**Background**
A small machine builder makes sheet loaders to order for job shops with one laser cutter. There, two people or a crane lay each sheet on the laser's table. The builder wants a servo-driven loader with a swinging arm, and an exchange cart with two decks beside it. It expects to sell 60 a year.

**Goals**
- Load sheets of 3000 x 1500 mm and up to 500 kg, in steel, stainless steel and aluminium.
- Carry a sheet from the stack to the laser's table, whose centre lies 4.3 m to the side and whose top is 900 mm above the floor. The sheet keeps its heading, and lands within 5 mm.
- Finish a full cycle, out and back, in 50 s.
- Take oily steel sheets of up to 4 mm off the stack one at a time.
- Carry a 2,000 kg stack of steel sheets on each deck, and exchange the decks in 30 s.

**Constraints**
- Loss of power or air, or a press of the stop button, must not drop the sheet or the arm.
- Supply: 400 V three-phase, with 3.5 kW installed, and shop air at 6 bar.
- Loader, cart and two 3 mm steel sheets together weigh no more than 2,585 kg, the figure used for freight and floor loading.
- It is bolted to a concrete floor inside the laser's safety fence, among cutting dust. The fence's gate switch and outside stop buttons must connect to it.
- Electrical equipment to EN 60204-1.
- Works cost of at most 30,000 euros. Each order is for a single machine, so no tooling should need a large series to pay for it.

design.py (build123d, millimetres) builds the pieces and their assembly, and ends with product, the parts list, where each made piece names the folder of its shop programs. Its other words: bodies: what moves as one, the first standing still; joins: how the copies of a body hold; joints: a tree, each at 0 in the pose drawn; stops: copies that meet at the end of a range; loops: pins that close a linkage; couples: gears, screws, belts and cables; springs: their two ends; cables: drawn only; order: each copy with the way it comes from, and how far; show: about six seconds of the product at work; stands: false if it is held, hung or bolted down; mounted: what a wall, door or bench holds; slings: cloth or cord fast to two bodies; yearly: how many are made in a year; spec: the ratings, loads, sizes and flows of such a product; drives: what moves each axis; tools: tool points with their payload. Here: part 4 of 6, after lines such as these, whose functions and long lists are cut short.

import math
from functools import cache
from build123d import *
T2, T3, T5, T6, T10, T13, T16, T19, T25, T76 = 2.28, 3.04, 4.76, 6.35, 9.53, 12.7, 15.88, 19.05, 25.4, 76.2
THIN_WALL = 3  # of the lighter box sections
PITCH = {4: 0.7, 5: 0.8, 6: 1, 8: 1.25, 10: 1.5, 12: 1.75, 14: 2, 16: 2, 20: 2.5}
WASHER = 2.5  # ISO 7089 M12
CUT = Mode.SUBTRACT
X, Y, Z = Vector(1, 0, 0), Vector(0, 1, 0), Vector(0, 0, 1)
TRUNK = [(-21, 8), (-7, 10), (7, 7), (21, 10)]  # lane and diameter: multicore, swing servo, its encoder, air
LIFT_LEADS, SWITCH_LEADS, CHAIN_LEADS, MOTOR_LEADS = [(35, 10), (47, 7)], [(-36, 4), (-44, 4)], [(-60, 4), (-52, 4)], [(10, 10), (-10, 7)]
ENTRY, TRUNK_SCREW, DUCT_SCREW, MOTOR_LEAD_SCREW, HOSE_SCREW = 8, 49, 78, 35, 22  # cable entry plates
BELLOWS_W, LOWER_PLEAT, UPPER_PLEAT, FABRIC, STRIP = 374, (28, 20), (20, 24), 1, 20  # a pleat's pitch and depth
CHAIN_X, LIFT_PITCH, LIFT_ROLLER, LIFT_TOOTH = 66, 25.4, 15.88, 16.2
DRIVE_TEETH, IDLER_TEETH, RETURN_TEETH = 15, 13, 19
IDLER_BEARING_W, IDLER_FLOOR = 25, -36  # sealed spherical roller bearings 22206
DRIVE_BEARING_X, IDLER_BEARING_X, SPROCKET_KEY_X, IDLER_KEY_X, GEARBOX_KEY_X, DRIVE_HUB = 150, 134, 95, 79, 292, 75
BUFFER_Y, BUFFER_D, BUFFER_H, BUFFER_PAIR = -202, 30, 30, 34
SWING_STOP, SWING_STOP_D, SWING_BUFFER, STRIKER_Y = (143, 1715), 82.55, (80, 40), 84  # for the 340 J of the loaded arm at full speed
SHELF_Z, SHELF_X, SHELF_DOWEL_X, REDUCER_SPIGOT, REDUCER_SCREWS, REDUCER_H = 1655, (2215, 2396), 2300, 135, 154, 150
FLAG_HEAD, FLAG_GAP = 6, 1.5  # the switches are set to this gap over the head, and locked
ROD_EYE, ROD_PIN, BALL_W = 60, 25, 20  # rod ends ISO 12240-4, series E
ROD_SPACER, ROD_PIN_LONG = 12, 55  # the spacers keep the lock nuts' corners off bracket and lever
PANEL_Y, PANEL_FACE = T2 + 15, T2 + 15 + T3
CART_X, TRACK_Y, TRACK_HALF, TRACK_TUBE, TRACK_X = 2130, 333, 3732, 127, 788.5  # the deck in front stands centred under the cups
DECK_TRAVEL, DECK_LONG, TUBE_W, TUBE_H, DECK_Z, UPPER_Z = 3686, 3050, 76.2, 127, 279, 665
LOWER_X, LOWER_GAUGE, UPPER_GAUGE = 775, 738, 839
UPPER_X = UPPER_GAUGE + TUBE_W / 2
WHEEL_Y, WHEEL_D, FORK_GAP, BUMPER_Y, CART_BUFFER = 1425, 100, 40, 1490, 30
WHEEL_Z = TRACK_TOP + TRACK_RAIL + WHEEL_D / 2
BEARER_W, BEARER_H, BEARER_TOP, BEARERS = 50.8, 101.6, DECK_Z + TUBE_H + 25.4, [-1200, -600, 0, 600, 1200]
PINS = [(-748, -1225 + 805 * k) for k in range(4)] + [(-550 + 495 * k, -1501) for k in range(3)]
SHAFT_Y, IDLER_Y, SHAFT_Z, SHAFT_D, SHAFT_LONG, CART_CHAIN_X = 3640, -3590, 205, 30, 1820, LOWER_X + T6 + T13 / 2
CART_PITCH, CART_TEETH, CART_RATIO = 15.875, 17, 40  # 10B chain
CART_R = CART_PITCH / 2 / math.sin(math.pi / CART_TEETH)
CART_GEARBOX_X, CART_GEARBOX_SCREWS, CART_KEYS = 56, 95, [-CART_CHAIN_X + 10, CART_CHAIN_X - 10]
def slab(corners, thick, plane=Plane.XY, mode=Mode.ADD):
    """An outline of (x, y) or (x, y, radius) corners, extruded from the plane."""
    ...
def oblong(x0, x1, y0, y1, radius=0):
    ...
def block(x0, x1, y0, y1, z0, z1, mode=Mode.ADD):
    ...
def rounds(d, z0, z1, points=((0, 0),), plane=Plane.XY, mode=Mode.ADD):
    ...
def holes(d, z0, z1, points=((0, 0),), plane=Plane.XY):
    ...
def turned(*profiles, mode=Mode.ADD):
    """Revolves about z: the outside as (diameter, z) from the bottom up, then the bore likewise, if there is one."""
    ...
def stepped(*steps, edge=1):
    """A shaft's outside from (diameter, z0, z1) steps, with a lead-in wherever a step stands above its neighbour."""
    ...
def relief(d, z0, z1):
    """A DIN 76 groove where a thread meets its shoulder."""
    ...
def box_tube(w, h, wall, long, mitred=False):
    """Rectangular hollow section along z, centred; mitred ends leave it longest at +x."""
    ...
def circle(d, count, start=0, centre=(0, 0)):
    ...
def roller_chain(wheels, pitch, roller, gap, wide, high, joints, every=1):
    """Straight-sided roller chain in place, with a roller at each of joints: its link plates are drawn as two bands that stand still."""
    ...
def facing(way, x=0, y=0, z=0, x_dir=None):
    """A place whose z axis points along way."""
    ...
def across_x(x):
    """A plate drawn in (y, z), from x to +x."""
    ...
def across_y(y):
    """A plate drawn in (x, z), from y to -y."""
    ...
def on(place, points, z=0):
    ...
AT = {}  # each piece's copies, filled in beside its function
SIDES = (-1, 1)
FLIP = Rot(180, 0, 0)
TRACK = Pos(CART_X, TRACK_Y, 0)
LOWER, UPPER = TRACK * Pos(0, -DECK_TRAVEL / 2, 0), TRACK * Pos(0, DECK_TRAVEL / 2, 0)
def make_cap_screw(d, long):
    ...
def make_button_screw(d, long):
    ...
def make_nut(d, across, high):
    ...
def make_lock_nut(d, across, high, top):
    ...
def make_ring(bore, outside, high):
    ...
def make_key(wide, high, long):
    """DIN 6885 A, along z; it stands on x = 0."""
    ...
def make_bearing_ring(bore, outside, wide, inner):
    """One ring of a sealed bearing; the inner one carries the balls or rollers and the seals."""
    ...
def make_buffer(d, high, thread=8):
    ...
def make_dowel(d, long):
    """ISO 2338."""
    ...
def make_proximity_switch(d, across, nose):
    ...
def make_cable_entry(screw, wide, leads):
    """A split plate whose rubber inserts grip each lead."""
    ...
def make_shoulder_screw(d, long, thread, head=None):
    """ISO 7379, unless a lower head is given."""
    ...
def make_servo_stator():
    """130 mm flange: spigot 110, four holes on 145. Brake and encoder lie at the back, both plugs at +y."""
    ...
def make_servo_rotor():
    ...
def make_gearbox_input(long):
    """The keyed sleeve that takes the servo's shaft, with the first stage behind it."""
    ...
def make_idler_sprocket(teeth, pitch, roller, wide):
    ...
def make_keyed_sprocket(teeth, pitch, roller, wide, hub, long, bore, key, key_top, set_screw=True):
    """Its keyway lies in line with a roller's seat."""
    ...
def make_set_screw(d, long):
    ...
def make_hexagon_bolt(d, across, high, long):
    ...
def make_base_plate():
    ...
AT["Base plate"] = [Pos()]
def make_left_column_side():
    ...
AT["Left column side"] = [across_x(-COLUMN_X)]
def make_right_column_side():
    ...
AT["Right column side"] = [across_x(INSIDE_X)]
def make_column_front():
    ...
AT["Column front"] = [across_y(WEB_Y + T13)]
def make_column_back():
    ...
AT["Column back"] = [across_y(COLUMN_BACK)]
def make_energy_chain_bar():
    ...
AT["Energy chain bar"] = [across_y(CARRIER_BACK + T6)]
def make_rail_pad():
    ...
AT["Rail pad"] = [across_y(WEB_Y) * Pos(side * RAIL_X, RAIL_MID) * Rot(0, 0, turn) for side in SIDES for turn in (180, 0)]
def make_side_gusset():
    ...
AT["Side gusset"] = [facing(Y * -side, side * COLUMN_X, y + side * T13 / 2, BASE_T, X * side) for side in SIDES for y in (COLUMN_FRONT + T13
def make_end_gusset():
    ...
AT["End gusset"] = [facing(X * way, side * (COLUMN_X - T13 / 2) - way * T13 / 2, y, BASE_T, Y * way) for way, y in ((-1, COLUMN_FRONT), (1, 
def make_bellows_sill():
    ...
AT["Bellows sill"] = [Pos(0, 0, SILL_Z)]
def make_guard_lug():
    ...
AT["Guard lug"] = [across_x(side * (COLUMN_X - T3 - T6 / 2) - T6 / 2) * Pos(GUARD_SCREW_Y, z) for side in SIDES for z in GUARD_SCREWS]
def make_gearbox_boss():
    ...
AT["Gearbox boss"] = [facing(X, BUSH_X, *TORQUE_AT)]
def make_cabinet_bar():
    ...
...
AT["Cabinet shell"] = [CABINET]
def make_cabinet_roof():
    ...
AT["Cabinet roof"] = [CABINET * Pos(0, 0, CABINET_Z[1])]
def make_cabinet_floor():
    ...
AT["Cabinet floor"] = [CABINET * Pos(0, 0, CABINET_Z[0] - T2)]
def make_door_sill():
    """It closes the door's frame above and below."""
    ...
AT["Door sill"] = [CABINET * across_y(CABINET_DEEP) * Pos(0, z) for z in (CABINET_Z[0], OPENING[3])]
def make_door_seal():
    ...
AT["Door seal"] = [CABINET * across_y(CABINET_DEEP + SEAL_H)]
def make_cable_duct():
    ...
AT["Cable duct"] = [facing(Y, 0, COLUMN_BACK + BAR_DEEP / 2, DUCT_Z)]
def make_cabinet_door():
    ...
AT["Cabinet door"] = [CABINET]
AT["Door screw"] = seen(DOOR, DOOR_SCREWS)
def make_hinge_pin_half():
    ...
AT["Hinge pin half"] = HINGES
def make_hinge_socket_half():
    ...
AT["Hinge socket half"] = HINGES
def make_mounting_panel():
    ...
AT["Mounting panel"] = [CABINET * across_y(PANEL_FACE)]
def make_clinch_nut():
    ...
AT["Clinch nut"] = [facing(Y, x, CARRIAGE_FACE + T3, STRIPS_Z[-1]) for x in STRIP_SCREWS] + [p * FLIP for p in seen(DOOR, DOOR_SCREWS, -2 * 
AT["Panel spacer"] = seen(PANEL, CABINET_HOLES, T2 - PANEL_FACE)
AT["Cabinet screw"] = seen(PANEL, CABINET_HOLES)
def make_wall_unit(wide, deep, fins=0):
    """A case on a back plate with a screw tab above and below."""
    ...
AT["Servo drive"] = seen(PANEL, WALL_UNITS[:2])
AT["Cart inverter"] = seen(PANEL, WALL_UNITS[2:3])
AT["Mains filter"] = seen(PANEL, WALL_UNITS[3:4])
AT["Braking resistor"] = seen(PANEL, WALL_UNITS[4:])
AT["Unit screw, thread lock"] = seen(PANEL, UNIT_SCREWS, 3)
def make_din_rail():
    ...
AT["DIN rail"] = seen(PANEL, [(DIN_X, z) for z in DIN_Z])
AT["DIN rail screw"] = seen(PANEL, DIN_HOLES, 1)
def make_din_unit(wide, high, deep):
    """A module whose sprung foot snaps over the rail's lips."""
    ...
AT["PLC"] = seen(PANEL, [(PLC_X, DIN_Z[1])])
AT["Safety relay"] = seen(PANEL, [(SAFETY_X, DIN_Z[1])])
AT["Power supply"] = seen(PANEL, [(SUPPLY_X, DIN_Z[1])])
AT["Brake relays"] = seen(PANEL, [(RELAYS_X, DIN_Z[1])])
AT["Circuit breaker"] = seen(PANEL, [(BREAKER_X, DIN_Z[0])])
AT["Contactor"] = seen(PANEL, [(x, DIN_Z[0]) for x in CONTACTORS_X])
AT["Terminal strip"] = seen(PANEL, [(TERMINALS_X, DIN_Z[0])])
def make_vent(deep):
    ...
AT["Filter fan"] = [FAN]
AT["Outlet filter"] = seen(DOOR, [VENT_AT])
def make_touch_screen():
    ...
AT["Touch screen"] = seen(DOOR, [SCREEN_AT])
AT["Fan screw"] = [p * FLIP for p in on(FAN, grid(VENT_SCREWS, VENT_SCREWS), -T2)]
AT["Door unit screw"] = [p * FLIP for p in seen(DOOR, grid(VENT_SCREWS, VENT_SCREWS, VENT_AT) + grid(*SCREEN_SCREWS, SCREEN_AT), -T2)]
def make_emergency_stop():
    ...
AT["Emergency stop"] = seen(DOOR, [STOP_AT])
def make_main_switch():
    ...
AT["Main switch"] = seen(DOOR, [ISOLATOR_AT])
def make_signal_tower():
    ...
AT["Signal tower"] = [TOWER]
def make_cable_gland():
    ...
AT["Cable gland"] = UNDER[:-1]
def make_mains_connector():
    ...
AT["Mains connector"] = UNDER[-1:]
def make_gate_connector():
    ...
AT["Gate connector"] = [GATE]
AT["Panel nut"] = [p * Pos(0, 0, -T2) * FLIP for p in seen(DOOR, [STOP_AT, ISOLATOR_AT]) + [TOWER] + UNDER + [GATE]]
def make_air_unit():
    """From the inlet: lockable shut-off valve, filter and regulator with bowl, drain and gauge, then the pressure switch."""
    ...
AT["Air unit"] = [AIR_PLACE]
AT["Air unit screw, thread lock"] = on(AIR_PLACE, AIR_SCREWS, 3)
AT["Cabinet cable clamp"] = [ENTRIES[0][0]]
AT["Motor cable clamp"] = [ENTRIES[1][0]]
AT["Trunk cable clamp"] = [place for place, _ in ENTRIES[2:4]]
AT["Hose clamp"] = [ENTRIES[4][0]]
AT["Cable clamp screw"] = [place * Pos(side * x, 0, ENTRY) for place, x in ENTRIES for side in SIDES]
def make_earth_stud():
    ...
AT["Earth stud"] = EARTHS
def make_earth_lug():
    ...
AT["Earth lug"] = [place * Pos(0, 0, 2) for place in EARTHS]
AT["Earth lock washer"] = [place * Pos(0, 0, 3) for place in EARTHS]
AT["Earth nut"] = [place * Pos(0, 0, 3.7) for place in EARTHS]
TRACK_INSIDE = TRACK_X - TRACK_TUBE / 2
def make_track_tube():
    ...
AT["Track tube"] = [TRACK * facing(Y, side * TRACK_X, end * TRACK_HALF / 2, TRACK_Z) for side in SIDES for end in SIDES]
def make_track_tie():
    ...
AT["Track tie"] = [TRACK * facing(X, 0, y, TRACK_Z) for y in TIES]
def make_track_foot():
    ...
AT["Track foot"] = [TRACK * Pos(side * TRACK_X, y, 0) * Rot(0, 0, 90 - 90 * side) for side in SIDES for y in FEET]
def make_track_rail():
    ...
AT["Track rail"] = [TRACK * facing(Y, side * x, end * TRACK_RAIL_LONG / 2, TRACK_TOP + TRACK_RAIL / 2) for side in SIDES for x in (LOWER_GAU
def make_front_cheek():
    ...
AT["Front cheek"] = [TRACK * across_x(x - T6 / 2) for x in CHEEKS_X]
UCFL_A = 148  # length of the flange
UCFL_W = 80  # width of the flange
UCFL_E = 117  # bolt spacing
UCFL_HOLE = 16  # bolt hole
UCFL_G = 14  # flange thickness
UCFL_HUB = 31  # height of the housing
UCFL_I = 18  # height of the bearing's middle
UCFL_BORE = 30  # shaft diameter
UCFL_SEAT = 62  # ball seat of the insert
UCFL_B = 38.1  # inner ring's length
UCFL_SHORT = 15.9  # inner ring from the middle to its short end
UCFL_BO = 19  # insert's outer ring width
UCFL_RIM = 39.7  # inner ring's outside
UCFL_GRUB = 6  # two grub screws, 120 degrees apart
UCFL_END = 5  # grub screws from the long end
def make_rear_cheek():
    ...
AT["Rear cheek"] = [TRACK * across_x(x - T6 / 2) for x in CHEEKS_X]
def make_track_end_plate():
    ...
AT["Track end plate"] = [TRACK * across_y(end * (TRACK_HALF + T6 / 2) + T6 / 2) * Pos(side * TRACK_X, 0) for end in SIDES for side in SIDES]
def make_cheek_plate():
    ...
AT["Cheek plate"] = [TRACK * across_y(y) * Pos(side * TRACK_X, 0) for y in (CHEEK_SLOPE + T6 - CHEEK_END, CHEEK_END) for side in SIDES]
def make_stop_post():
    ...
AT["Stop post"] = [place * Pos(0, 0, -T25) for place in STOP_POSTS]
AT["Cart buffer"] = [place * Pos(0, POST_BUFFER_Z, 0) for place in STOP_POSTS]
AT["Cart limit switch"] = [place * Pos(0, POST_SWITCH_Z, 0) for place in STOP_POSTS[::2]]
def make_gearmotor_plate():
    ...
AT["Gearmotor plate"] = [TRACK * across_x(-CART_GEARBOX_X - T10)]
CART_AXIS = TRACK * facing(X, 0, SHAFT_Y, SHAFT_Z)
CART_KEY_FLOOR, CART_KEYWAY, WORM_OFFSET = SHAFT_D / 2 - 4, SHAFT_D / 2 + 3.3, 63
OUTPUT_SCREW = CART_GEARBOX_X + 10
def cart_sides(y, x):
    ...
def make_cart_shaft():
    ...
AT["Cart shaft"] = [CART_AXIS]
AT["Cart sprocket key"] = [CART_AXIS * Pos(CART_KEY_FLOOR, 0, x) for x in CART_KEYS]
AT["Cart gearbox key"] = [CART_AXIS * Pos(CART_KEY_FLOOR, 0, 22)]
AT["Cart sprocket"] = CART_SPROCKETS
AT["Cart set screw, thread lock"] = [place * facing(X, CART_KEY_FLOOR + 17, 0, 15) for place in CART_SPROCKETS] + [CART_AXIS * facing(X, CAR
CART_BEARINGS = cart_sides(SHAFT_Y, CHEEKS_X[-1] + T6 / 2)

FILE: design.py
def make_ucfl_housing():
    with BuildPart() as housing:
        with BuildSketch():
            Circle(UCFL_W / 2)
            with Locations((-UCFL_E / 2, 0), (UCFL_E / 2, 0)):
                Circle((UCFL_A - UCFL_E) / 2)
            make_hull()
        extrude(amount=UCFL_G)
        fillet(housing.edges().group_by(Axis.Z)[-1], 1.5)
        with Locations((0, 0, UCFL_G)):
            Cone(UCFL_W / 2 - 2, 0.46 * UCFL_W, UCFL_HUB - UCFL_G, align=(Align.CENTER, Align.CENTER, Align.MIN))
        with Locations(Pos(0, 0, (UCFL_G + UCFL_HUB) / 2 + 1) * Rot(0, 0, -50) * Rot(0, 90, 0)):  # the grease nipple
            Cylinder(3.5, UCFL_W / 2 + 4, align=(Align.CENTER, Align.CENTER, Align.MIN))
            Cylinder(2.2, UCFL_W / 2 + 8, align=(Align.CENTER, Align.CENTER, Align.MIN))
        with Locations((0, 0, UCFL_I)):
            Sphere(UCFL_SEAT / 2 + 0.05, mode=Mode.SUBTRACT)  # the insert swivels in this seat
        with Locations((0, 0, UCFL_I / 2)):
            Box(UCFL_SEAT + 0.1, UCFL_BO + 0.6, UCFL_I, mode=Mode.SUBTRACT)  # the insert goes in here, turned on edge
        Cylinder(0.43 * UCFL_W, 0.7 * UCFL_G, mode=Mode.SUBTRACT)  # the back is hollow
        with Locations((-UCFL_E / 2, 0), (UCFL_E / 2, 0)):
            Cylinder(UCFL_HOLE / 2, 3 * UCFL_G, mode=Mode.SUBTRACT)
    return housing.part


AT["Cart bearing housing"] = CART_BEARINGS


def make_ucfl_outer_ring():
    with BuildPart() as ring:
        Sphere(UCFL_SEAT / 2)
        Cylinder(UCFL_SEAT, UCFL_BO, mode=Mode.INTERSECT)
        Cylinder(UCFL_RIM / 2 + 0.05, UCFL_BO, mode=Mode.SUBTRACT)
        with Locations((0, 0, -UCFL_BO / 2), (0, 0, UCFL_BO / 2)):
            Cylinder(0.2 * UCFL_RIM + 0.3 * UCFL_SEAT, 2.4, mode=Mode.SUBTRACT)  # the seals lie a little deep
    return Pos(0, 0, UCFL_I) * ring.part


AT["Cart bearing outer ring"] = CART_BEARINGS
INNER_RINGS = [place * Rot(0, 0, 90 * side) * Pos(0, 0, UCFL_I - UCFL_SHORT) for side, place in zip(SIDES, CART_BEARINGS)]
GRUB_WAYS = [X.rotate(Axis.Z, turn) for turn in (-60, 60)]  # up, clear of the keyway
GRUB_AT = Z * (UCFL_B - UCFL_END)


def make_ucfl_inner_ring():
    with BuildPart() as ring:
        turned(stepped((UCFL_RIM, 0, UCFL_B), edge=0.6))
        holes(UCFL_BORE + 0.02, 0, UCFL_B)
        for way in GRUB_WAYS:
            holes(UCFL_GRUB, 0, UCFL_RIM, plane=Plane(GRUB_AT, z_dir=way))
    return ring.part


AT["Cart bearing inner ring"] = INNER_RINGS
AT["Bearing set screw, thread lock"] = [place * Plane(GRUB_AT + way * (SHAFT_D / 2 + 6), z_dir=way).location for place in INNER_RINGS for way in GRUB_WAYS]
AT["Cart bearing screw"] = [p for place in CART_BEARINGS for p in on(place, [(way * UCFL_E / 2, 0) for way in SIDES], UCFL_G)]
AT["Cart bearing nut"] = [place * Pos(0, 0, -UCFL_G - T6) * FLIP for place in AT["Cart bearing screw"]]
WORM = facing(X, 0, WORM_OFFSET, 0)  # in the gearmotor: the motor points to the back


def make_cart_gearmotor_case():
    with BuildPart() as case:
        slab(oblong(-72, 72, -72, 102, 10), 2 * CART_GEARBOX_X, Plane.XY.offset(-CART_GEARBOX_X))
        for d, z0, z1 in ((70, 72, 95), (120, 95, 110), (108, 110, 290), (118, 290, 370)):
            rounds(d, z0, z1, plane=Plane(WORM))
        block(130, 220, WORM_OFFSET - 35, WORM_OFFSET + 35, 45, 90)  # terminal box
        holes(30.2, -56, 340, plane=Plane(WORM))
        holes(67, 135, 265, plane=Plane(WORM))
        holes(100, -13.05, 13.05)
        holes(48.1, -CART_GEARBOX_X, CART_GEARBOX_X)
        holes(8, -CART_GEARBOX_X, 16 - CART_GEARBOX_X, circle(CART_GEARBOX_SCREWS, 4, 45))
    return case.part


AT["Cart gearmotor case"] = [CART_AXIS]


def make_cart_gearmotor_output():
    with BuildPart() as wheel:
        rounds(48, -CART_GEARBOX_X, OUTPUT_SCREW)
        rounds(2 * WORM_OFFSET - 31, -13, 13)
        rounds(60, CART_GEARBOX_X + 1, OUTPUT_SCREW + 10)
        holes(SHAFT_D + 0.03, -CART_GEARBOX_X, OUTPUT_SCREW + 10)
        block(0, CART_KEYWAY, -4, 4, -CART_GEARBOX_X, OUTPUT_SCREW + 10, CUT)
        holes(8, 0, 30, [(0, OUTPUT_SCREW)], Plane.YZ)
    return wheel.part


AT["Cart gearmotor output"] = [CART_AXIS]


def make_cart_gearmotor_rotor():
    with BuildPart() as rotor:
        turned([(30, -55), (30, 140), (66, 140), (66, 260), (30, 260), (30, 339)])
    return rotor.part


AT["Cart gearmotor rotor"] = [CART_AXIS * WORM]
AT["Gearmotor screw"] = [p * FLIP for p in on(CART_AXIS, circle(CART_GEARBOX_SCREWS, 4, 45), -CART_GEARBOX_X - T10)]
AT["Cart idler"] = cart_sides(IDLER_Y, CART_CHAIN_X)
AT["Cart idler bearing"] = cart_sides(IDLER_Y, CART_CHAIN_X - 9)
SLEEVE_D, SLEEVE_WALL = 25.4, 4.2
IDLER_SLEEVES = [CART_CHAIN_X - 9 - TRACK_INSIDE, TRACK_INSIDE + TRACK_TUBE - CART_CHAIN_X - 9]


def make_inner_idler_sleeve():
    return make_ring(SLEEVE_D - 2 * SLEEVE_WALL, SLEEVE_D, IDLER_SLEEVES[0])


AT["Inner idler sleeve"] = cart_sides(IDLER_Y, TRACK_INSIDE)


def make_outer_idler_sleeve():
    return make_ring(SLEEVE_D - 2 * SLEEVE_WALL, SLEEVE_D, IDLER_SLEEVES[1])


AT["Outer idler sleeve"] = cart_sides(IDLER_Y, CART_CHAIN_X + 9)
AT["Idler bolt"] = cart_sides(IDLER_Y, TRACK_INSIDE + TRACK_TUBE + T6)
AT["Idler nut"] = [place * FLIP for place in cart_sides(IDLER_Y, TRACK_INSIDE - T6)]
JACK_W, JACK_Y, JACK_LONG = 34, IDLER_Y + 28, 70  # two screws a side push the idler out, to 1 kN in the chain
JACKS = [TRACK * facing(Y, side * TRACK_X + way * (TRACK_TUBE - JACK_W) / 2, JACK_Y, SHAFT_Z) for side in SIDES for way in SIDES]


def make_jack_lug():
    with BuildPart() as lug:
        slab(oblong(-JACK_W / 2, JACK_W / 2, -20, 20), T13)
        holes(10, 0, T13)
    return lug.part


AT["Jack lug"] = JACKS
AT["Jack screw"] = [place * Pos(0, 0, JACK_LONG + SLEEVE_D / 2 + IDLER_Y - JACK_Y) for place in JACKS]
AT["Jack nut"] = [place * Pos(0, 0, T13) for place in JACKS]
DOG_HOLES, LINK_WIDE, LINK_GAP, LINK_HIGH, LINK_PIN = [(way * CART_PITCH / 2, 18) for way in SIDES], 17, 13.3, 14.7, 5.08  # 10B-1 with M2 attachments, ISO 606
DOGS = [(-way * DECK_TRAVEL / 2, SHAFT_Z + way * CART_R) for way in (1, -1)]


def make_cart_chain():
    """Two attachment links close it, one for each deck."""
    joints = [(y + (k + 0.5) * CART_PITCH, z) for y, z in DOGS for k in range(-6, 6)]
    with BuildPart() as chain:
        roller_chain([(y, SHAFT_Z, CART_R) for y in (IDLER_Y, SHAFT_Y)], CART_PITCH, 10.16, 9.65, LINK_WIDE, LINK_HIGH, joints, 20)  # one roller in twenty on the runs
        for y, z in DOGS:
            for side in SIDES:
                block(y - CART_PITCH, y + CART_PITCH, z - LINK_HIGH, z + LINK_HIGH, *sorted((side * LINK_GAP / 2, side * LINK_WIDE)), CUT)
            holes(LINK_PIN + 0.04, -LINK_WIDE, LINK_WIDE, [(y + dy, z) for dy, _ in DOG_HOLES])
    return chain.part


AT["Cart chain"] = [TRACK * across_x(side * CART_CHAIN_X) for side in SIDES]

# ---- Decks
DECK_BODIES = ["lower deck"] * 2 + ["upper deck"] * 2


def frame_sides(deck, half, z):
    return [deck * facing(Y, side * (half - TUBE_W / 2), 0, z + TUBE_H / 2, X * side) for side in SIDES]


def frame_ends(deck, z):
    return [deck * facing(X, 0, end * (DECK_LONG - TUBE_W) / 2, z + TUBE_H / 2, Y * end) for end in SIDES]


def make_deck_side():
    with BuildPart() as tube:
        box_tube(TUBE_W, TUBE_H, THIN_WALL, DECK_LONG, mitred=True)
    return tube.part


AT["Deck side"] = frame_sides(LOWER, LOWER_X, DECK_Z) + frame_sides(UPPER, UPPER_X, UPPER_Z)


def make_lower_deck_end():
    with BuildPart() as tube:
        box_tube(TUBE_W, TUBE_H, THIN_WALL, 2 * LOWER_X, mitred=True)
    return tube.part


AT["Lower deck end"] = frame_ends(LOWER, DECK_Z)


def make_upper_deck_end():
    with BuildPart() as tube:
        box_tube(TUBE_W, TUBE_H, THIN_WALL, 2 * UPPER_X, mitred=True)
    return tube.part


AT["Upper deck end"] = frame_ends(UPPER, UPPER_Z)


def make_lower_bearer():
    with BuildPart() as tube:
        box_tube(BEARER_W, BEARER_H, THIN_WALL, 2 * (LOWER_X - TUBE_W))
    return tube.part


AT["Lower bearer"] = [LOWER * facing(X, 0, y, BEARER_TOP - BEARER_H / 2) for y in BEARERS]


def make_upper_bearer():
    with BuildPart() as tube:
        box_tube(BEARER_W, BEARER_H, THIN_WALL, 2 * (UPPER_X - TUBE_W))
    return tube.part


AT["Upper bearer"] = [UPPER * facing(X, 0, y, UPPER_Z + TUBE_H - BEARER_H / 2) for y in BEARERS]


def make_deck_fence():
    with BuildPart() as fence:
        slab([(10 - UPPER_X, -40), (UPPER_X - 10, -40), (UPPER_X - 10, 80, 6), (10 - UPPER_X, 80, 6)], T6)
    return fence.part


AT["Deck fence"] = [UPPER * across_y(DECK_LONG / 2 + T6) * Pos(0, UPPER_Z + TUBE_H)]  # 14 behind a sheet that the cups set down


def make_deck_leg():
    with BuildPart() as tube:
        box_tube(TUBE_W, TUBE_W, THIN_WALL, UPPER_Z - T6 - DECK_Z)
    return tube.part


LEGS = [(side * UPPER_GAUGE, end * (DECK_LONG - TUBE_W) / 2) for side in SIDES for end in SIDES]
AT["Deck leg"] = on(UPPER, LEGS, (DECK_Z + UPPER_Z - T6) / 2)


def make_leg_cap():
    with BuildPart() as plate:
        slab(oblong(-48, 48, -48, 48, 8), T6)
    return plate.part


AT["Leg cap"] = on(UPPER, LEGS, UPPER_Z - T6)


def make_deck_sill():
    with BuildPart() as tube:
        box_tube(TUBE_W, TUBE_W, THIN_WALL, DECK_LONG - 2 * TUBE_W)
    return tube.part


AT["Deck sill"] = [UPPER * facing(Y, side * UPPER_GAUGE, 0, DECK_Z + TUBE_W / 2) for side in SIDES]
WHEELS = [(deck, side, side * gauge, end) for deck, gauge in ((LOWER, LOWER_GAUGE), (UPPER, UPPER_GAUGE)) for side in SIDES for end in SIDES]
WHEEL_DECKS, WHEEL_BODIES = ["lower deck"] * 4 + ["upper deck"] * 4, [f"wheel {k + 1}" for k in range(8)]
AXLES = [deck * facing(X * side, x, end * WHEEL_Y, WHEEL_Z) for deck, side, x, end in WHEELS]


def make_wheel_pad():
    with BuildPart() as pad:
        slab(oblong(-33, 33, -80, 80, 3), T10)
    return pad.part


AT["Wheel pad"] = [deck * Pos(x, end * (WHEEL_Y + 12), DECK_Z - T10) for deck, _, x, end in WHEELS]


def make_wheel_fork():
    half = BUMPER_Y - WHEEL_Y
    with BuildPart() as fork:
        slab(oblong(-half, half, -38, DECK_Z - T10 - WHEEL_Z), T6)
        holes(20.3, 0, T6)
    return fork.part


AT["Wheel fork"] = [deck * across_x(x + way * (FORK_GAP + T6) / 2 - T6 / 2) * Pos(end * WHEEL_Y, WHEEL_Z) for deck, _, x, end in WHEELS for way in SIDES]


def make_bumper_plate():
    with BuildPart() as plate:
        slab(oblong(-FORK_GAP / 2 - T6 - 5, FORK_GAP / 2 + T6 + 5, WHEEL_Z - 42, DECK_Z - T10), T6)
    return plate.part


AT["Bumper plate"] = [deck * across_y(end * (BUMPER_Y + T6 / 2) + T6 / 2) * Pos(x, 0) for deck, _, x, end in WHEELS]


def make_track_wheel():
    with BuildPart() as wheel:
        turned([(WHEEL_D + 16, -18), (WHEEL_D + 16, -13), (WHEEL_D, -10.5), (WHEEL_D, 10.5), (WHEEL_D + 16, 13), (WHEEL_D + 16, 18)], [(34.1, -18), (34.1, 18)])
    return wheel.part


FLANGED, PLAIN = [1, 2, 5, 6], [3, 4, 7, 8]  # the left wheels guide each deck; the plain ones let the gauge stray by 8
AT["Track wheel"] = [AXLES[k - 1] for k in FLANGED]
AT["Wheel bearing"] = [place * Pos(0, 0, -FORK_GAP / 2) for place in AT["Track wheel"]]


def make_plain_wheel():
    with BuildPart() as wheel:
        turned(stepped((WHEEL_D, -18, 18)), [(34.1, -18), (34.1, 18)])
    return wheel.part


AT["Plain wheel"] = [AXLES[k - 1] for k in PLAIN]
AT["Plain wheel bearing"] = [place * Pos(0, 0, -FORK_GAP / 2) for place in AT["Plain wheel"]]
# The bolts' low heads face the chain, and leave it 7 on either side where it sags between them.
AT["Wheel bolt"] = [place * facing(Z * way, 0, 0, way * (FORK_GAP / 2 + T6)) for place, way in zip(AXLES, [1] * 4 + [-1] * 4)]
AT["Wheel nut, thread lock"] = [place * facing(Z * -way, 0, 0, -way * (FORK_GAP / 2 + T6)) for place, way in zip(AXLES, [1] * 4 + [-1] * 4)]
DOG_FOOT, DOG_LONG, DOG_PAD_Y = 9.5, 120, 42  # it stands above the rollers
DOG_PLACES = [(deck, side, z) for deck, (_, z) in zip((LOWER, UPPER), DOGS) for side in SIDES]


def chain_dog(top):
    slab(oblong(-DOG_LONG / 2, DOG_LONG / 2, DOG_FOOT, top, 3), T13)
    holes(5.3, 0, T13, DOG_HOLES)


def make_lower_dog():
    with BuildPart() as dog:
        chain_dog(75)
    return dog.part


def make_upper_dog():
    """Low, so that it passes under the sagging upper run."""
    with BuildPart() as dog:
        chain_dog(32)
    return dog.part


DOG_PLATES = [deck * across_x(side * CART_CHAIN_X - T13 / 2) * Pos(0, z) for deck, side, z in DOG_PLACES]
AT["Lower dog"], AT["Upper dog"] = DOG_PLATES[:2], DOG_PLATES[2:]


def make_attachment_link():
    """Its lugs straddle the dog, and are drawn as its screws clamp them."""
    half = (CART_PITCH + LINK_HIGH) / 2
    with BuildPart() as link:
        for side in SIDES:
            slab([(-half, -LINK_HIGH / 2, 7), (half, -LINK_HIGH / 2, 7), (half, 26.5, 3), (-half, 26.5, 3)], (LINK_WIDE - T13) / 2, Plane.XY.offset(min(side * T13, side * LINK_WIDE) / 2))
        block(-half, half, -LINK_HIGH, DOG_FOOT, -LINK_GAP / 2, LINK_GAP / 2, CUT)
        rounds(LINK_PIN, -LINK_WIDE / 2, LINK_WIDE / 2, [(y, 0) for y, _ in DOG_HOLES])
        holes(5.3, -LINK_WIDE, LINK_WIDE, DOG_HOLES)
    return link.part


AT["Attachment link"] = [place * Pos(0, 0, T13 / 2) for place in DOG_PLATES]
AT["Dog screw"] = [deck * facing(X * side * way, side * (CART_CHAIN_X + way * LINK_WIDE / 2), y, z + dz) for (deck, side, z), way in zip(DOG_PLACES, (1, 1, -1, -1)) for y, dz in DOG_HOLES]  # their heads face the other deck

AT["Dog nut"] = [place * Pos(0, 0, -LINK_WIDE) * FLIP for place in AT["Dog screw"]]


def make_lower_dog_pad():
    with BuildPart() as pad:
        slab(oblong(-70, 70, DECK_Z + 2, DECK_Z + 55, 3), T6)
    return pad.part


AT["Lower dog pad"] = [LOWER * across_x(side * (LOWER_X + T6 / 2) - T6 / 2) for side in SIDES]
DOG_PAD_X = CART_CHAIN_X + T13 / 2


def make_upper_dog_pad():
    with BuildPart() as pad:
        slab(oblong(-14, 14, 174, 192, 3), T16)
    return pad.part


AT["Upper dog pad"] = [UPPER * across_x(side * (DOG_PAD_X + T16 / 2) - T16 / 2) * Pos(end * DOG_PAD_Y, 0) for side in SIDES for end in SIDES]


def make_dog_hanger():
    with BuildPart() as hanger:
        slab([(-62, 166, 3), (-22, 166), (-22, 198, 8), (22, 198, 8), (22, 166), (62, 166, 3), (90, DECK_Z), (-90, DECK_Z)], T10)
    return hanger.part


AT["Dog hanger"] = [UPPER * across_x(side * (DOG_PAD_X + T16 + T10 / 2) - T10 / 2) for side in SIDES]


def make_pin_pad():
    with BuildPart() as pad:
        slab(oblong(-22, 22, -22, 22, 4), T19)
        holes(12, 0, T19)
    return pad.part


AT["Pin pad"] = on(LOWER, PINS, DECK_Z + TUBE_H)
M12_RELIEF = (9.4, -3, 0)
STACK_PIN = [(10, -18), (12, -17), (12, 0), (22.225, 0), (22.225, 106), (16, 112)]


def make_stack_pin():
    with BuildPart() as pin:
        turned(STACK_PIN)
        relief(*M12_RELIEF)
        holes(6, -12, 12, [(0, 94)], Plane.YZ)  # for a tommy bar
    return pin.part


AT["Stack pin"] = on(LOWER, PINS, DECK_Z + TUBE_H + T19)


def placed(piece, places):
    return [piece.moved(place) for place in places]


if __name__ == "__main__":
    assembly = Compound(children=[
        *placed(make_base_plate(), AT["Base plate"]),  # Base plate
        *placed(make_left_column_side(), AT["Left column side"]),  # Left column side
        *placed(make_right_column_side(), AT["Right column side"]),  # Right column side
        *placed(make_column_front(), AT["Column front"]),  # Column front
        *placed(make_column_back(), AT["Column back"]),  # Column back
        *placed(make_energy_chain_bar(), AT["Energy chain bar"]),  # Energy chain bar
        *placed(make_rail_pad(), AT["Rail pad"]),  # Rail pad
        *placed(make_side_gusset(), AT["Side gusset"]),  # Side gusset
        *placed(make_end_gusset(), AT["End gusset"]),  # End gusset
        *placed(make_bellows_sill(), AT["Bellows sill"]),  # Bellows sill
        *placed(make_guard_lug(), AT["Guard lug"]),  # Guard lug
        *placed(make_gearbox_boss(), AT["Gearbox boss"]),  # Gearbox boss
        *placed(make_cabinet_bar(), AT["Cabinet bar"]),  # Cabinet bar
        *placed(make_side_guard(), AT["Side guard"]),  # Side guard
        *placed(make_button_screw(5, 8), AT["Guard screw"]),  # Guard screw
        *placed(make_hand_hole_cover(), AT["Hand hole cover"]),  # Hand hole cover
        *placed(make_button_screw(5, 10), AT["Hand hole screw"]),  # Hand hole screw
        *placed(make_column_cap(), AT["Column cap"]),  # Column cap
        *placed(make_button_screw(5, 10), AT["Cap screw"]),  # Cap screw
        *placed(make_bellows(*BELLOWS_ENDS[0], *LOWER_PLEAT, 13), AT["Lower bellows"]),  # Lower bellows
        *placed(make_bellows(*BELLOWS_ENDS[1], *UPPER_PLEAT, None), AT["Upper bellows"]),  # Upper bellows
        *placed(make_bellows_strip(), AT["Bellows strip"]),  # Bellows strip
        *placed(make_button_screw(5, 12), AT["Strip screw"]),  # Strip screw
        *placed(make_profile_rail(), AT["Profile rail"]),  # Profile rail
        *placed(make_cap_screw(12, 35), AT["Rail screw"]),  # Rail screw
        *placed(make_rail_block(), AT["Rail block"]),  # Rail block
        *placed(make_buffer_block(), AT["Buffer block"]),  # Buffer block
        *placed(make_cap_screw(12, 45), AT["Buffer block screw"]),  # Buffer block screw
        *placed(make_buffer(BUFFER_D, BUFFER_H), AT["Lift buffer"]),  # Lift buffer
        *placed(make_proximity_switch(12, 17, 8), AT["Lift limit switch"]),  # Lift limit switch
        *placed(make_proximity_switch(18, 24, 18), AT["Chain switch"]),  # Chain switch
        *placed(make_drive_shaft(), AT["Drive shaft"]),  # Drive shaft
        *placed(make_key(14, 9, 70), AT["Sprocket key"]),  # Sprocket key
        *placed(make_key(12, 8, 110), AT["Gearbox key"]),  # Gearbox key
        *placed(make_keyed_sprocket(DRIVE_TEETH, LIFT_PITCH, LIFT_ROLLER, LIFT_TOOTH, 88, DRIVE_HUB, 50, 14, 28.8), AT["Drive sprocket"]),  # Drive sprocket
        *placed(make_set_screw(8, 12), AT["Sprocket set screw, thread lock"]),  # Sprocket set screw, thread lock
        *placed(make_bearing_ring(45, 85, 19, True), AT["Drive bearing inner"]),  # Drive bearing inner
        *placed(make_bearing_ring(45, 85, 19, False), AT["Drive bearing outer"]),  # Drive bearing outer
        *placed(make_end_cartridge(), AT["End cartridge"]),  # End cartridge
        *placed(make_through_cartridge(), AT["Through cartridge"]),  # Through cartridge
        *placed(make_grease_nipple(), AT["Grease nipple"]),  # Grease nipple
        *placed(make_cap_screw(8, 20), AT["Drive cartridge screw"]),  # Drive cartridge screw
        *placed(make_idler_shaft(), AT["Idler shaft"]),  # Idler shaft
        *placed(make_key(12, 8, 36), AT["Idler key"]),  # Idler key
        *placed(make_keyed_sprocket(IDLER_TEETH, LIFT_PITCH, LIFT_ROLLER, LIFT_TOOTH, 74, 40, 42, 12, 24.3, False), AT["Idler sprocket"]),  # Idler sprocket
        *placed(make_bearing_ring(30, 62, IDLER_BEARING_W, True), AT["Idler bearing inner"]),  # Idler bearing inner
        *placed(make_bearing_ring(30, 62, IDLER_BEARING_W, False), AT["Idler bearing outer"]),  # Idler bearing outer
        *placed(make_idler_cartridge(), AT["Idler cartridge"]),  # Idler cartridge
        *placed(make_cap_screw(6, 20), AT["Idler cartridge screw"]),  # Idler cartridge screw
        *placed(make_lift_gearbox_case(), AT["Lift gearbox case"]),  # Lift gearbox case
        *placed(make_lift_gearbox_output(), AT["Lift gearbox output"]),  # Lift gearbox output
        *placed(make_gearbox_input(240), AT["Lift gearbox input"]),  # Lift gearbox input
        *placed(make_torque_arm(), AT["Torque arm"]),  # Torque arm
        *placed(make_cap_screw(10, 25), AT["Gearbox screw"]),  # Gearbox screw
        *placed(make_torque_bush(), AT["Torque bush"]),  # Torque bush
        *placed(make_cap_screw(16, 45), AT["Torque screw, thread lock"]),  # Torque screw, thread lock
        *placed(make_shaft_washer(), AT["Shaft washer"]),  # Shaft washer
        *placed(make_cap_screw(12, 30), AT["Shaft screw, thread lock"]),  # Shaft screw, thread lock
        *placed(make_servo_stator(), AT["Lift servo stator"]),  # Lift servo stator
        *placed(make_servo_rotor(), AT["Lift servo rotor"]),  # Lift servo rotor
        *placed(make_cap_screw(8, 25), AT["Lift servo screw"]),  # Lift servo screw
        *placed(make_take_up_strap(), AT["Take-up strap"]),  # Take-up strap
        *placed(make_take_up_lug(), AT["Take-up lug"]),  # Take-up lug
        *placed(make_take_up_axle(), AT["Take-up axle"]),  # Take-up axle
        *placed(make_idler_sprocket(RETURN_TEETH, LIFT_PITCH, LIFT_ROLLER, LIFT_TOOTH), AT["Return sprocket"]),  # Return sprocket
        *placed(make_ring(16.1, 30, 18), AT["Return bearing"]),  # Return bearing
        *placed(make_cap_screw(16, 40), AT["Return screw, thread lock"]),  # Return screw, thread lock
        *placed(make_ring(13, 24, WASHER), AT["Take-up washer"]),  # Take-up washer
        *placed(make_cap_screw(12, 35), AT["Take-up screw"]),  # Take-up screw
        *placed(make_cap_screw(8, 65), AT["Draw screw, thread lock"]),  # Draw screw, thread lock
        *placed(make_lift_chain(), AT["Lift chain"]),  # Lift chain
        *placed(make_energy_chain(), AT["Energy chain"]),  # Energy chain
        *placed(make_button_screw(5, 16), AT["Energy chain screw"]),  # Energy chain screw
        *placed(make_energy_chain_ear(), AT["Energy chain ear"]),  # Energy chain ear
        *placed(make_cap_screw(5, 45), AT["Energy chain ear screw"]),  # Energy chain ear screw
        *placed(make_carriage_plate(), AT["Carriage plate"]),  # Carriage plate
        *placed(make_cap_screw(12, 35), AT["Block screw"]),  # Block screw
        *placed(make_dowel(10, 32), AT["Block dowel"]),  # Block dowel
        *placed(make_lower_bracket(), AT["Lower bracket"]),  # Lower bracket
        *placed(make_upper_bracket(), AT["Upper bracket"]),  # Upper bracket
        *placed(make_carriage_rib(), AT["Carriage rib"]),  # Carriage rib
        *placed(make_lower_gusset(), AT["Lower gusset"]),  # Lower gusset
        *placed(make_upper_gusset(), AT["Upper gusset"]),  # Upper gusset
        *placed(make_stop_lug(), AT["Stop lug"]),  # Stop lug
        *placed(make_anchor_post(), AT["Anchor post"]),  # Anchor post
        *placed(make_anchor_yoke(), AT["Anchor yoke"]),  # Anchor yoke
        *placed(make_anchor_bolt(), AT["Anchor bolt"]),  # Anchor bolt
        *placed(make_nut(16, 24, 14.8), AT["Anchor nut"]),  # Anchor nut
        *placed(make_nut(16, 24, 8), AT["Anchor lock nut"]),  # Anchor lock nut
        *placed(make_return_bar(), AT["Return bar"]),  # Return bar
        *placed(make_return_ear(), AT["Return ear"]),  # Return ear
        *placed(make_cap_screw(10, 35), AT["Return bar screw"]),  # Return bar screw
        *placed(make_swing_stop(), AT["Swing stop"]),  # Swing stop
        *placed(make_buffer(*SWING_BUFFER, 12), AT["Swing buffer"]),  # Swing buffer
        *placed(make_cover_band(), AT["Cover band"]),  # Cover band
        *placed(make_cover_lid(), AT["Cover lid"]),  # Cover lid
        *placed(make_button_screw(6, 12), AT["Cover screw"]),  # Cover screw
        *placed(make_pivot_shaft(), AT["Pivot shaft"]),  # Pivot shaft
        *placed(make_pivot_spacer(), AT["Pivot spacer"]),  # Pivot spacer
        *placed(make_pivot_sleeve(), AT["Pivot sleeve"]),  # Pivot sleeve
        *placed(make_pivot_cap(), AT["Pivot cap"]),  # Pivot cap
        *placed(make_cap_screw(12, 35), AT["Pivot screw"]),  # Pivot screw
        *placed(make_pivot_bearing_cup(), AT["Pivot bearing cup"]),  # Pivot bearing cup
        *placed(make_pivot_bearing_cone(), AT["Pivot bearing cone"]),  # Pivot bearing cone
        *placed(make_pivot_seal(), AT["Pivot seal"]),  # Pivot seal
        *placed(make_arm_hub(), AT["Arm hub"]),  # Arm hub
        *placed(make_hub_lug(), AT["Hub lug"]),  # Hub lug
        *placed(make_root_plate(), AT["Root plate"]),  # Root plate
        *placed(make_striker(), AT["Striker"]),  # Striker
        *placed(make_arm_side(), AT["Arm side"]),  # Arm side
        *placed(make_arm_bottom(), AT["Arm bottom"]),  # Arm bottom
        *placed(make_arm_top(), AT["Arm top"]),  # Arm top
        *placed(make_diaphragm(), AT["Diaphragm"]),  # Diaphragm
        *placed(make_bulkhead(), AT["Bulkhead"]),  # Bulkhead
        *placed(make_housing_side(), AT["Housing side"]),  # Housing side
        *placed(make_housing_floor(), AT["Housing floor"]),  # Housing floor
        *placed(make_housing_sill(), AT["Housing sill"]),  # Housing sill
        *placed(make_ledge(), AT["Ledge"]),  # Ledge
        *placed(make_housing_cover(), AT["Housing cover"]),  # Housing cover
        *placed(make_button_screw(6, 12), AT["Housing front screw"]),  # Housing front screw
        *placed(make_button_screw(5, 10), AT["Housing top screw"]),  # Housing top screw
        *placed(make_bearing_ring_housing(), AT["Bearing ring"]),  # Bearing ring
        *placed(make_cap_screw(12, 40), AT["Ring screw"]),  # Ring screw
        *placed(make_slewing_bearing_outer(), AT["Slewing bearing outer"]),  # Slewing bearing outer
        *placed(make_slewing_bearing_inner(), AT["Slewing bearing inner"]),  # Slewing bearing inner
        *placed(make_cap_screw(10, 40), AT["Slewing screw"]),  # Slewing screw
        *placed(make_swing_gear(), AT["Swing gear"]),  # Swing gear

        *placed(make_cap_screw(10, 120), AT["Gear screw"]),  # Gear screw
        *placed(make_cap_screw(6, 10), AT["Flag screw, thread lock"]),  # Flag screw, thread lock
        *placed(make_swing_pinion(), AT["Swing pinion"]),  # Swing pinion
        *placed(make_cap_screw(8, 25), AT["Pinion screw, thread lock"]),  # Pinion screw, thread lock
        *placed(make_drive_shelf(), AT["Drive shelf"]),  # Drive shelf
        *placed(make_ring(13, 24, WASHER), AT["Shelf washer"]),  # Shelf washer
        *placed(make_cap_screw(12, 45), AT["Shelf screw"]),  # Shelf screw
        *placed(make_dowel(12, 40), AT["Shelf dowel"]),  # Shelf dowel
        *placed(make_set_screw(8, 20), AT["Shelf jack screw, thread lock"]),  # Shelf jack screw, thread lock
        *placed(make_proximity_switch(12, 17, SHELF_Z - GEAR_TOP - FLAG_HEAD - FLAG_GAP), AT["Swing limit switch"]),  # Swing limit switch
        *placed(make_swing_reducer_case(), AT["Swing reducer case"]),  # Swing reducer case
        *placed(make_swing_reducer_output(), AT["Swing reducer output"]),  # Swing reducer output
        *placed(make_gearbox_input(REDUCER_H - 76), AT["Swing reducer input"]),  # Swing reducer input
        *placed(make_cap_screw(10, 30), AT["Reducer screw"]),  # Reducer screw
        *placed(make_servo_stator(), AT["Swing servo stator"]),  # Swing servo stator
        *placed(make_servo_rotor(), AT["Swing servo rotor"]),  # Swing servo rotor
        *placed(make_cap_screw(8, 25), AT["Swing servo screw"]),  # Swing servo screw
        *placed(make_ejector(), AT["Ejector"]),  # Ejector
        *placed(make_valve_terminal(), AT["Valve terminal"]),  # Valve terminal
        *placed(make_cap_screw(5, 16), AT["Valve screw"]),  # Valve screw
        *placed(make_tie_rod(), AT["Tie rod"]),  # Tie rod
        *placed(make_rod_shank(), AT["Rod shank"]),  # Rod shank
        *placed(make_rod_end(), AT["Rod end"]),  # Rod end
        *placed(make_rod_end_ball(), AT["Rod end ball"]),  # Rod end ball
        *placed(make_nut(24, 36, 12), AT["Rod lock nut"]),  # Rod lock nut
        *placed(make_rod_spacer(), AT["Rod spacer"]),  # Rod spacer
        *placed(make_shoulder_screw(ROD_PIN, ROD_PIN_LONG, 20), AT["Rod pin"]),  # Rod pin
        *placed(make_ring(21, 37, 3), AT["Rod pin washer"]),  # Rod pin washer
        *placed(make_nut(20, 30, 18), AT["Rod pin nut, thread lock"]),  # Rod pin nut, thread lock
        *placed(make_pedestal_disc(), AT["Pedestal disc"]),  # Pedestal disc
        *placed(make_pedestal_neck(), AT["Pedestal neck"]),  # Pedestal neck
        *placed(make_pedestal_rib(), AT["Pedestal rib"]),  # Pedestal rib
        *placed(make_pedestal_plate(), AT["Pedestal plate"]),  # Pedestal plate
        *placed(make_pedestal_lever(), AT["Pedestal lever"]),  # Pedestal lever
        *placed(make_lever_rib(), AT["Lever rib"]),  # Lever rib
        *placed(make_cap_screw(10, 35), AT["Pedestal screw"]),  # Pedestal screw
        *placed(make_left_beam(), AT["Left beam"]),  # Left beam
        *placed(make_right_beam(), AT["Right beam"]),  # Right beam
        *placed(make_beam_cap(), AT["Beam cap"]),  # Beam cap
        *placed(make_beam_lug(), AT["Beam lug"]),  # Beam lug
        *placed(make_ear_pad(), AT["Ear pad"]),  # Ear pad
        *placed(make_cylinder_ear(), AT["Cylinder ear"]),  # Cylinder ear
        *placed(make_cross_bar(), AT["Cross bar"]),  # Cross bar
        *placed(make_clamp_post(), AT["Clamp post"]),  # Clamp post
        *placed(make_clamp_strap(), AT["Clamp strap"]),  # Clamp strap
        *placed(make_cap_screw(6, 20), AT["Clamp screw"]),  # Clamp screw
        *placed(make_switch_bracket(), AT["Switch bracket"]),  # Switch bracket
        *placed(make_proximity_switch(12, 17, 35), AT["Contact switch"]),  # Contact switch
        *placed(make_stem_holder(), AT["Stem holder"]),  # Stem holder
        *placed(make_holder_knob(), AT["Holder knob"]),  # Holder knob
        *placed(make_stem_bush(), AT["Stem bush"]),  # Stem bush
        *placed(make_cup_stem(), AT["Cup stem"]),  # Cup stem
        *placed(make_peel_stem(), AT["Peel stem"]),  # Peel stem
        *placed(make_cup_spring(), AT["Cup spring"]),  # Cup spring
        *placed(make_peel_spring(), AT["Peel spring"]),  # Peel spring
        *placed(make_nut(16, 24, 8), AT["Stem nut"]),  # Stem nut
        *placed(make_nut(16, 24, 8), AT["Stem lock nut"]),  # Stem lock nut
        *placed(make_suction_cup(), AT["Suction cup"]),  # Suction cup
        *placed(make_bellows_suction_cup(), AT["Bellows suction cup"]),  # Bellows suction cup
        *placed(make_cup_valve(), AT["Cup valve"]),  # Cup valve
        *placed(make_beam_fitting(), AT["Flow valve"]),  # Flow valve
        *placed(make_beam_fitting(), AT["Beam fitting"]),  # Beam fitting
        *placed(make_peel_bar(), AT["Peel bar"]),  # Peel bar
        *placed(make_tube_plug(), AT["Tube plug"]),  # Tube plug
        *placed(make_peel_hanger(), AT["Peel hanger"]),  # Peel hanger
        *placed(make_peel_boss(), AT["Peel boss"]),  # Peel boss
        *placed(make_peel_crank(), AT["Peel crank"]),  # Peel crank
        *placed(make_crank_bridge(), AT["Crank bridge"]),  # Crank bridge
        *placed(make_shoulder_screw(16, 80, 12), AT["Peel pivot"]),  # Peel pivot
        *placed(make_lock_nut(12, 18, 10.8, 14.4), AT["Peel pivot nut"]),  # Peel pivot nut
        *placed(make_peel_cylinder(), AT["Peel cylinder"]),  # Peel cylinder
        *placed(make_peel_piston(), AT["Peel piston"]),  # Peel piston
        *placed(make_shoulder_screw(12, 25, 10), AT["Cylinder pin"]),  # Cylinder pin
        *placed(make_lock_nut(10, 16, 8.4, 11.4), AT["Cylinder pin nut"]),  # Cylinder pin nut
        *placed(make_sheet(), AT["Sheet"]),  # Sheet
        *placed(make_cabinet_shell(), AT["Cabinet shell"]),  # Cabinet shell
        *placed(make_cabinet_roof(), AT["Cabinet roof"]),  # Cabinet roof
        *placed(make_cabinet_floor(), AT["Cabinet floor"]),  # Cabinet floor
        *placed(make_door_sill(), AT["Door sill"]),  # Door sill
        *placed(make_door_seal(), AT["Door seal"]),  # Door seal
        *placed(make_cable_duct(), AT["Cable duct"]),  # Cable duct
        *placed(make_cabinet_door(), AT["Cabinet door"]),  # Cabinet door
        *placed(make_button_screw(5, 12), AT["Door screw"]),  # Door screw
        *placed(make_hinge_pin_half(), AT["Hinge pin half"]),  # Hinge pin half
        *placed(make_hinge_socket_half(), AT["Hinge socket half"]),  # Hinge socket half
        *placed(make_mounting_panel(), AT["Mounting panel"]),  # Mounting panel
        *placed(make_clinch_nut(), AT["Clinch nut"]),  # Clinch nut
        *placed(make_ring(10.5, 20, PANEL_Y - T2), AT["Panel spacer"]),  # Panel spacer
        *placed(make_cap_screw(10, 40), AT["Cabinet screw"]),  # Cabinet screw
        *placed(make_wall_unit(85, 170, 7), AT["Servo drive"]),  # Servo drive
        *placed(make_wall_unit(72, 140, 4), AT["Cart inverter"]),  # Cart inverter
        *placed(make_wall_unit(50, 85), AT["Mains filter"]),  # Mains filter
        *placed(make_wall_unit(50, 40, 2), AT["Braking resistor"]),  # Braking resistor
        *placed(make_button_screw(5, 10), AT["Unit screw, thread lock"]),  # Unit screw, thread lock
        *placed(make_din_rail(), AT["DIN rail"]),  # DIN rail
        *placed(make_button_screw(5, 8), AT["DIN rail screw"]),  # DIN rail screw
        *placed(make_din_unit(150, 90, 90), AT["PLC"]),  # PLC
        *placed(make_din_unit(45, 100, 115), AT["Safety relay"]),  # Safety relay
        *placed(make_din_unit(65, 125, 115), AT["Power supply"]),  # Power supply
        *placed(make_din_unit(50, 80, 75), AT["Brake relays"]),  # Brake relays
        *placed(make_din_unit(54, 85, 75), AT["Circuit breaker"]),  # Circuit breaker
        *placed(make_din_unit(45, 80, 95), AT["Contactor"]),  # Contactor
        *placed(make_din_unit(120, 55, 50), AT["Terminal strip"]),  # Terminal strip
        *placed(make_vent(50), AT["Filter fan"]),  # Filter fan
        *placed(make_vent(15), AT["Outlet filter"]),  # Outlet filter
        *placed(make_touch_screen(), AT["Touch screen"]),  # Touch screen
        *placed(make_button_screw(5, 10), AT["Fan screw"]),  # Fan screw
        *placed(make_button_screw(5, 10), AT["Door unit screw"]),  # Door unit screw
        *placed(make_emergency_stop(), AT["Emergency stop"]),  # Emergency stop
        *placed(make_main_switch(), AT["Main switch"]),  # Main switch
        *placed(make_signal_tower(), AT["Signal tower"]),  # Signal tower
        *placed(make_cable_gland(), AT["Cable gland"]),  # Cable gland
        *placed(make_mains_connector(), AT["Mains connector"]),  # Mains connector
        *placed(make_gate_connector(), AT["Gate connector"]),  # Gate connector
        *placed(make_air_unit(), AT["Air unit"]),  # Air unit
        *placed(make_button_screw(5, 10), AT["Air unit screw, thread lock"]),  # Air unit screw, thread lock
        *placed(make_nut(22, 27, 6), AT["Panel nut"]),  # Panel nut
        *placed(make_cable_entry(DUCT_SCREW, 72, TRUNK[:-1] + LIFT_LEADS + SWITCH_LEADS + CHAIN_LEADS), AT["Cabinet cable clamp"]),  # Cabinet cable clamp
        *placed(make_cable_entry(MOTOR_LEAD_SCREW, 58, MOTOR_LEADS), AT["Motor cable clamp"]),  # Motor cable clamp
        *placed(make_cable_entry(TRUNK_SCREW, 58, TRUNK), AT["Trunk cable clamp"]),  # Trunk cable clamp
        *placed(make_cable_entry(HOSE_SCREW, 30, [(0, TRUNK[-1][1])]), AT["Hose clamp"]),  # Hose clamp
        *placed(make_button_screw(5, 16), AT["Cable clamp screw"]),  # Cable clamp screw
        *placed(make_earth_stud(), AT["Earth stud"]),  # Earth stud
        *placed(make_earth_lug(), AT["Earth lug"]),  # Earth lug
        *placed(make_ring(6.4, 11, 0.7), AT["Earth lock washer"]),  # Earth lock washer
        *placed(make_nut(6, 10, 5.2), AT["Earth nut"]),  # Earth nut
        *placed(make_track_tube(), AT["Track tube"]),  # Track tube
        *placed(make_track_tie(), AT["Track tie"]),  # Track tie
        *placed(make_track_foot(), AT["Track foot"]),  # Track foot
        *placed(make_track_rail(), AT["Track rail"]),  # Track rail
        *placed(make_front_cheek(), AT["Front cheek"]),  # Front cheek
        *placed(make_rear_cheek(), AT["Rear cheek"]),  # Rear cheek
        *placed(make_track_end_plate(), AT["Track end plate"]),  # Track end plate
        *placed(make_cheek_plate(), AT["Cheek plate"]),  # Cheek plate
        *placed(make_stop_post(), AT["Stop post"]),  # Stop post
        *placed(make_buffer(40, CART_BUFFER), AT["Cart buffer"]),  # Cart buffer
        *placed(make_proximity_switch(18, 24, CART_BUFFER - 12), AT["Cart limit switch"]),  # Cart limit switch
        *placed(make_gearmotor_plate(), AT["Gearmotor plate"]),  # Gearmotor plate
        *placed(make_cart_shaft(), AT["Cart shaft"]),  # Cart shaft
        *placed(make_key(8, 7, 28), AT["Cart sprocket key"]),  # Cart sprocket key
        *placed(make_key(8, 7, 110), AT["Cart gearbox key"]),  # Cart gearbox key
        *placed(make_keyed_sprocket(CART_TEETH, CART_PITCH, 10.16, 9.1, 60, 30, SHAFT_D + 0.03, 8, CART_KEYWAY), AT["Cart sprocket"]),  # Cart sprocket
        *placed(make_set_screw(8, 10), AT["Cart set screw, thread lock"]),  # Cart set screw, thread lock
        *placed(make_ucfl_housing(), AT["Cart bearing housing"]),  # Cart bearing housing
        *placed(make_ucfl_outer_ring(), AT["Cart bearing outer ring"]),  # Cart bearing outer ring
        *placed(make_ucfl_inner_ring(), AT["Cart bearing inner ring"]),  # Cart bearing inner ring
        *placed(make_set_screw(UCFL_GRUB, 6), AT["Bearing set screw, thread lock"]),  # Bearing set screw, thread lock
        *placed(make_cap_screw(14, 35), AT["Cart bearing screw"]),  # Cart bearing screw
        *placed(make_nut(14, 21, 12.8), AT["Cart bearing nut"]),  # Cart bearing nut
        *placed(make_cart_gearmotor_case(), AT["Cart gearmotor case"]),  # Cart gearmotor case
        *placed(make_cart_gearmotor_output(), AT["Cart gearmotor output"]),  # Cart gearmotor output
        *placed(make_cart_gearmotor_rotor(), AT["Cart gearmotor rotor"]),  # Cart gearmotor rotor
        *placed(make_cap_screw(8, 20), AT["Gearmotor screw"]),  # Gearmotor screw

        *placed(make_idler_sprocket(CART_TEETH, CART_PITCH, 10.16, 9.1), AT["Cart idler"]),  # Cart idler
        *placed(make_ring(16.1, 30, 18), AT["Cart idler bearing"]),  # Cart idler bearing
        *placed(make_inner_idler_sleeve(), AT["Inner idler sleeve"]),  # Inner idler sleeve
        *placed(make_outer_idler_sleeve(), AT["Outer idler sleeve"]),  # Outer idler sleeve
        *placed(make_cap_screw(16, 160), AT["Idler bolt"]),  # Idler bolt
        *placed(make_nut(16, 24, 14.8), AT["Idler nut"]),  # Idler nut
        *placed(make_jack_lug(), AT["Jack lug"]),  # Jack lug
        *placed(make_hexagon_bolt(10, 16, 6.4, JACK_LONG), AT["Jack screw"]),  # Jack screw
        *placed(make_nut(10, 16, 5), AT["Jack nut"]),  # Jack nut
        *placed(make_cart_chain(), AT["Cart chain"]),  # Cart chain
        *placed(make_deck_side(), AT["Deck side"]),  # Deck side
        *placed(make_lower_deck_end(), AT["Lower deck end"]),  # Lower deck end
        *placed(make_upper_deck_end(), AT["Upper deck end"]),  # Upper deck end
        *placed(make_lower_bearer(), AT["Lower bearer"]),  # Lower bearer
        *placed(make_upper_bearer(), AT["Upper bearer"]),  # Upper bearer
        *placed(make_deck_fence(), AT["Deck fence"]),  # Deck fence
        *placed(make_deck_leg(), AT["Deck leg"]),  # Deck leg
        *placed(make_leg_cap(), AT["Leg cap"]),  # Leg cap
        *placed(make_deck_sill(), AT["Deck sill"]),  # Deck sill
        *placed(make_wheel_pad(), AT["Wheel pad"]),  # Wheel pad
        *placed(make_wheel_fork(), AT["Wheel fork"]),  # Wheel fork
        *placed(make_bumper_plate(), AT["Bumper plate"]),  # Bumper plate
        *placed(make_track_wheel(), AT["Track wheel"]),  # Track wheel
        *placed(make_ring(20.1, 34, FORK_GAP), AT["Wheel bearing"]),  # Wheel bearing
        *placed(make_plain_wheel(), AT["Plain wheel"]),  # Plain wheel
        *placed(make_ring(20.1, 34, FORK_GAP), AT["Plain wheel bearing"]),  # Plain wheel bearing
        *placed(make_shoulder_screw(20, 50, 16, 6), AT["Wheel bolt"]),  # Wheel bolt
        *placed(make_nut(16, 24, 14.8), AT["Wheel nut, thread lock"]),  # Wheel nut, thread lock
        *placed(make_lower_dog(), AT["Lower dog"]),  # Lower dog
        *placed(make_upper_dog(), AT["Upper dog"]),  # Upper dog
        *placed(make_attachment_link(), AT["Attachment link"]),  # Attachment link
        *placed(make_cap_screw(5, 25), AT["Dog screw"]),  # Dog screw
        *placed(make_lock_nut(5, 8, 4.7, 6.2), AT["Dog nut"]),  # Dog nut
        *placed(make_lower_dog_pad(), AT["Lower dog pad"]),  # Lower dog pad
        *placed(make_upper_dog_pad(), AT["Upper dog pad"]),  # Upper dog pad
        *placed(make_dog_hanger(), AT["Dog hanger"]),  # Dog hanger
        *placed(make_pin_pad(), AT["Pin pad"]),  # Pin pad
        *placed(make_stack_pin(), AT["Stack pin"]),  # Stack pin
    ])


# ---- The product
STEEL, STRONG, C45, ALLOY, ALUMINIUM = "mild steel S235", "structural steel S355", "steel C45", "alloy steel 42CrMo4", "aluminium 6061-T6"
GREY, LIGHT, MID, DARK, BLACK, BLUE = "#b4b4b8 paint", "#c8c8cc paint", "#808082 paint", "#454547 paint", "#161616 paint", "#0c24b4 paint"
ZINC, BRIGHT = "zinc steel", "steel"
RAIL_SET = "profile rail 45, 1440 long, with three long carriage blocks, 94.5 kN, with top grease ports and pin holes"
SWITCH, LONG_SWITCH = "inductive proximity switch M12 x 1, 24 V, range 4 mm", "inductive proximity switch M18 x 1, 24 V, range 20 mm"
DRIVE_BEARING, IDLER_BEARING = "deep groove ball bearing 6209-2RS, 45 x 85 x 19", "sealed spherical roller bearing 22206-2RS, 30 x 62 x 25"
PIVOT_BEARING, SLEWING = "taper roller bearing 32020, 100 x 150 x 32", "sealed crossed roller bearing 160 x 295 x 35, plain holes in both rings, static 173 kN"
LIFT_SERVO = "AC servo motor 130 mm, 400 V 1.5 kW, 7.2 N m, 21.5 N m peak, 2000 rpm, with brake 16 N m and multi-turn absolute encoder"
SWING_SERVO = "AC servo motor 130 mm, 400 V 1 kW, 4.8 N m, 14.3 N m peak, 2000 rpm, with brake 5 N m and multi-turn absolute encoder"  # a stronger brake would overload reducer and tie rod
LIFT_GEARBOX_NAME = "right-angle hypoid gearbox size 110, ratio 140:1, hollow shaft 42, 900 N m"
SWING_REDUCER = "cycloidal reducer with planetary first stage, ratio 153:1, 412 N m, output flange with 8 x M8 on 96, tilting moment 1660 N m"
CART_MOTOR = "worm gearbox size 63, ratio 40:1, with motor 400 V 0.75 kW 1400 rpm, brake 8 N m and encoder"
RETURN_IDLER, CART_IDLER = "idler sprocket 16B-1, 19 teeth, with ball bearing, bore 16", "idler sprocket 10B-1, 17 teeth, with ball bearing, bore 16"
CART_BEARING = "oval flanged bearing unit UCFL206, bore 30, with two set screws M6"
WHEEL, PLAIN_WHEEL = "double-flanged track wheel 100, with sealed ball bearings, 12 kN", "plain track wheel 100 x 36, with sealed ball bearings, 12 kN"
ROD_END = "rod end with spherical plain bearing, male M24 x 2, bore 25, static 105 kN"
CYLINDER = "air cylinder ISO 15552 40 x 25, single acting, sprung out, long rod, with clevis at both ends, pulls 570 N at 6 bar"


def thread(male, d, start, end, pitch=None):
    return [{"male": male, "d": d, "pitch": pitch or PITCH[d], "from": list(start), "to": list(end)}]


def stud(d, z0, z1, pitch=None):
    return thread(True, d, (0, 0, z0), (0, 0, z1), pitch)
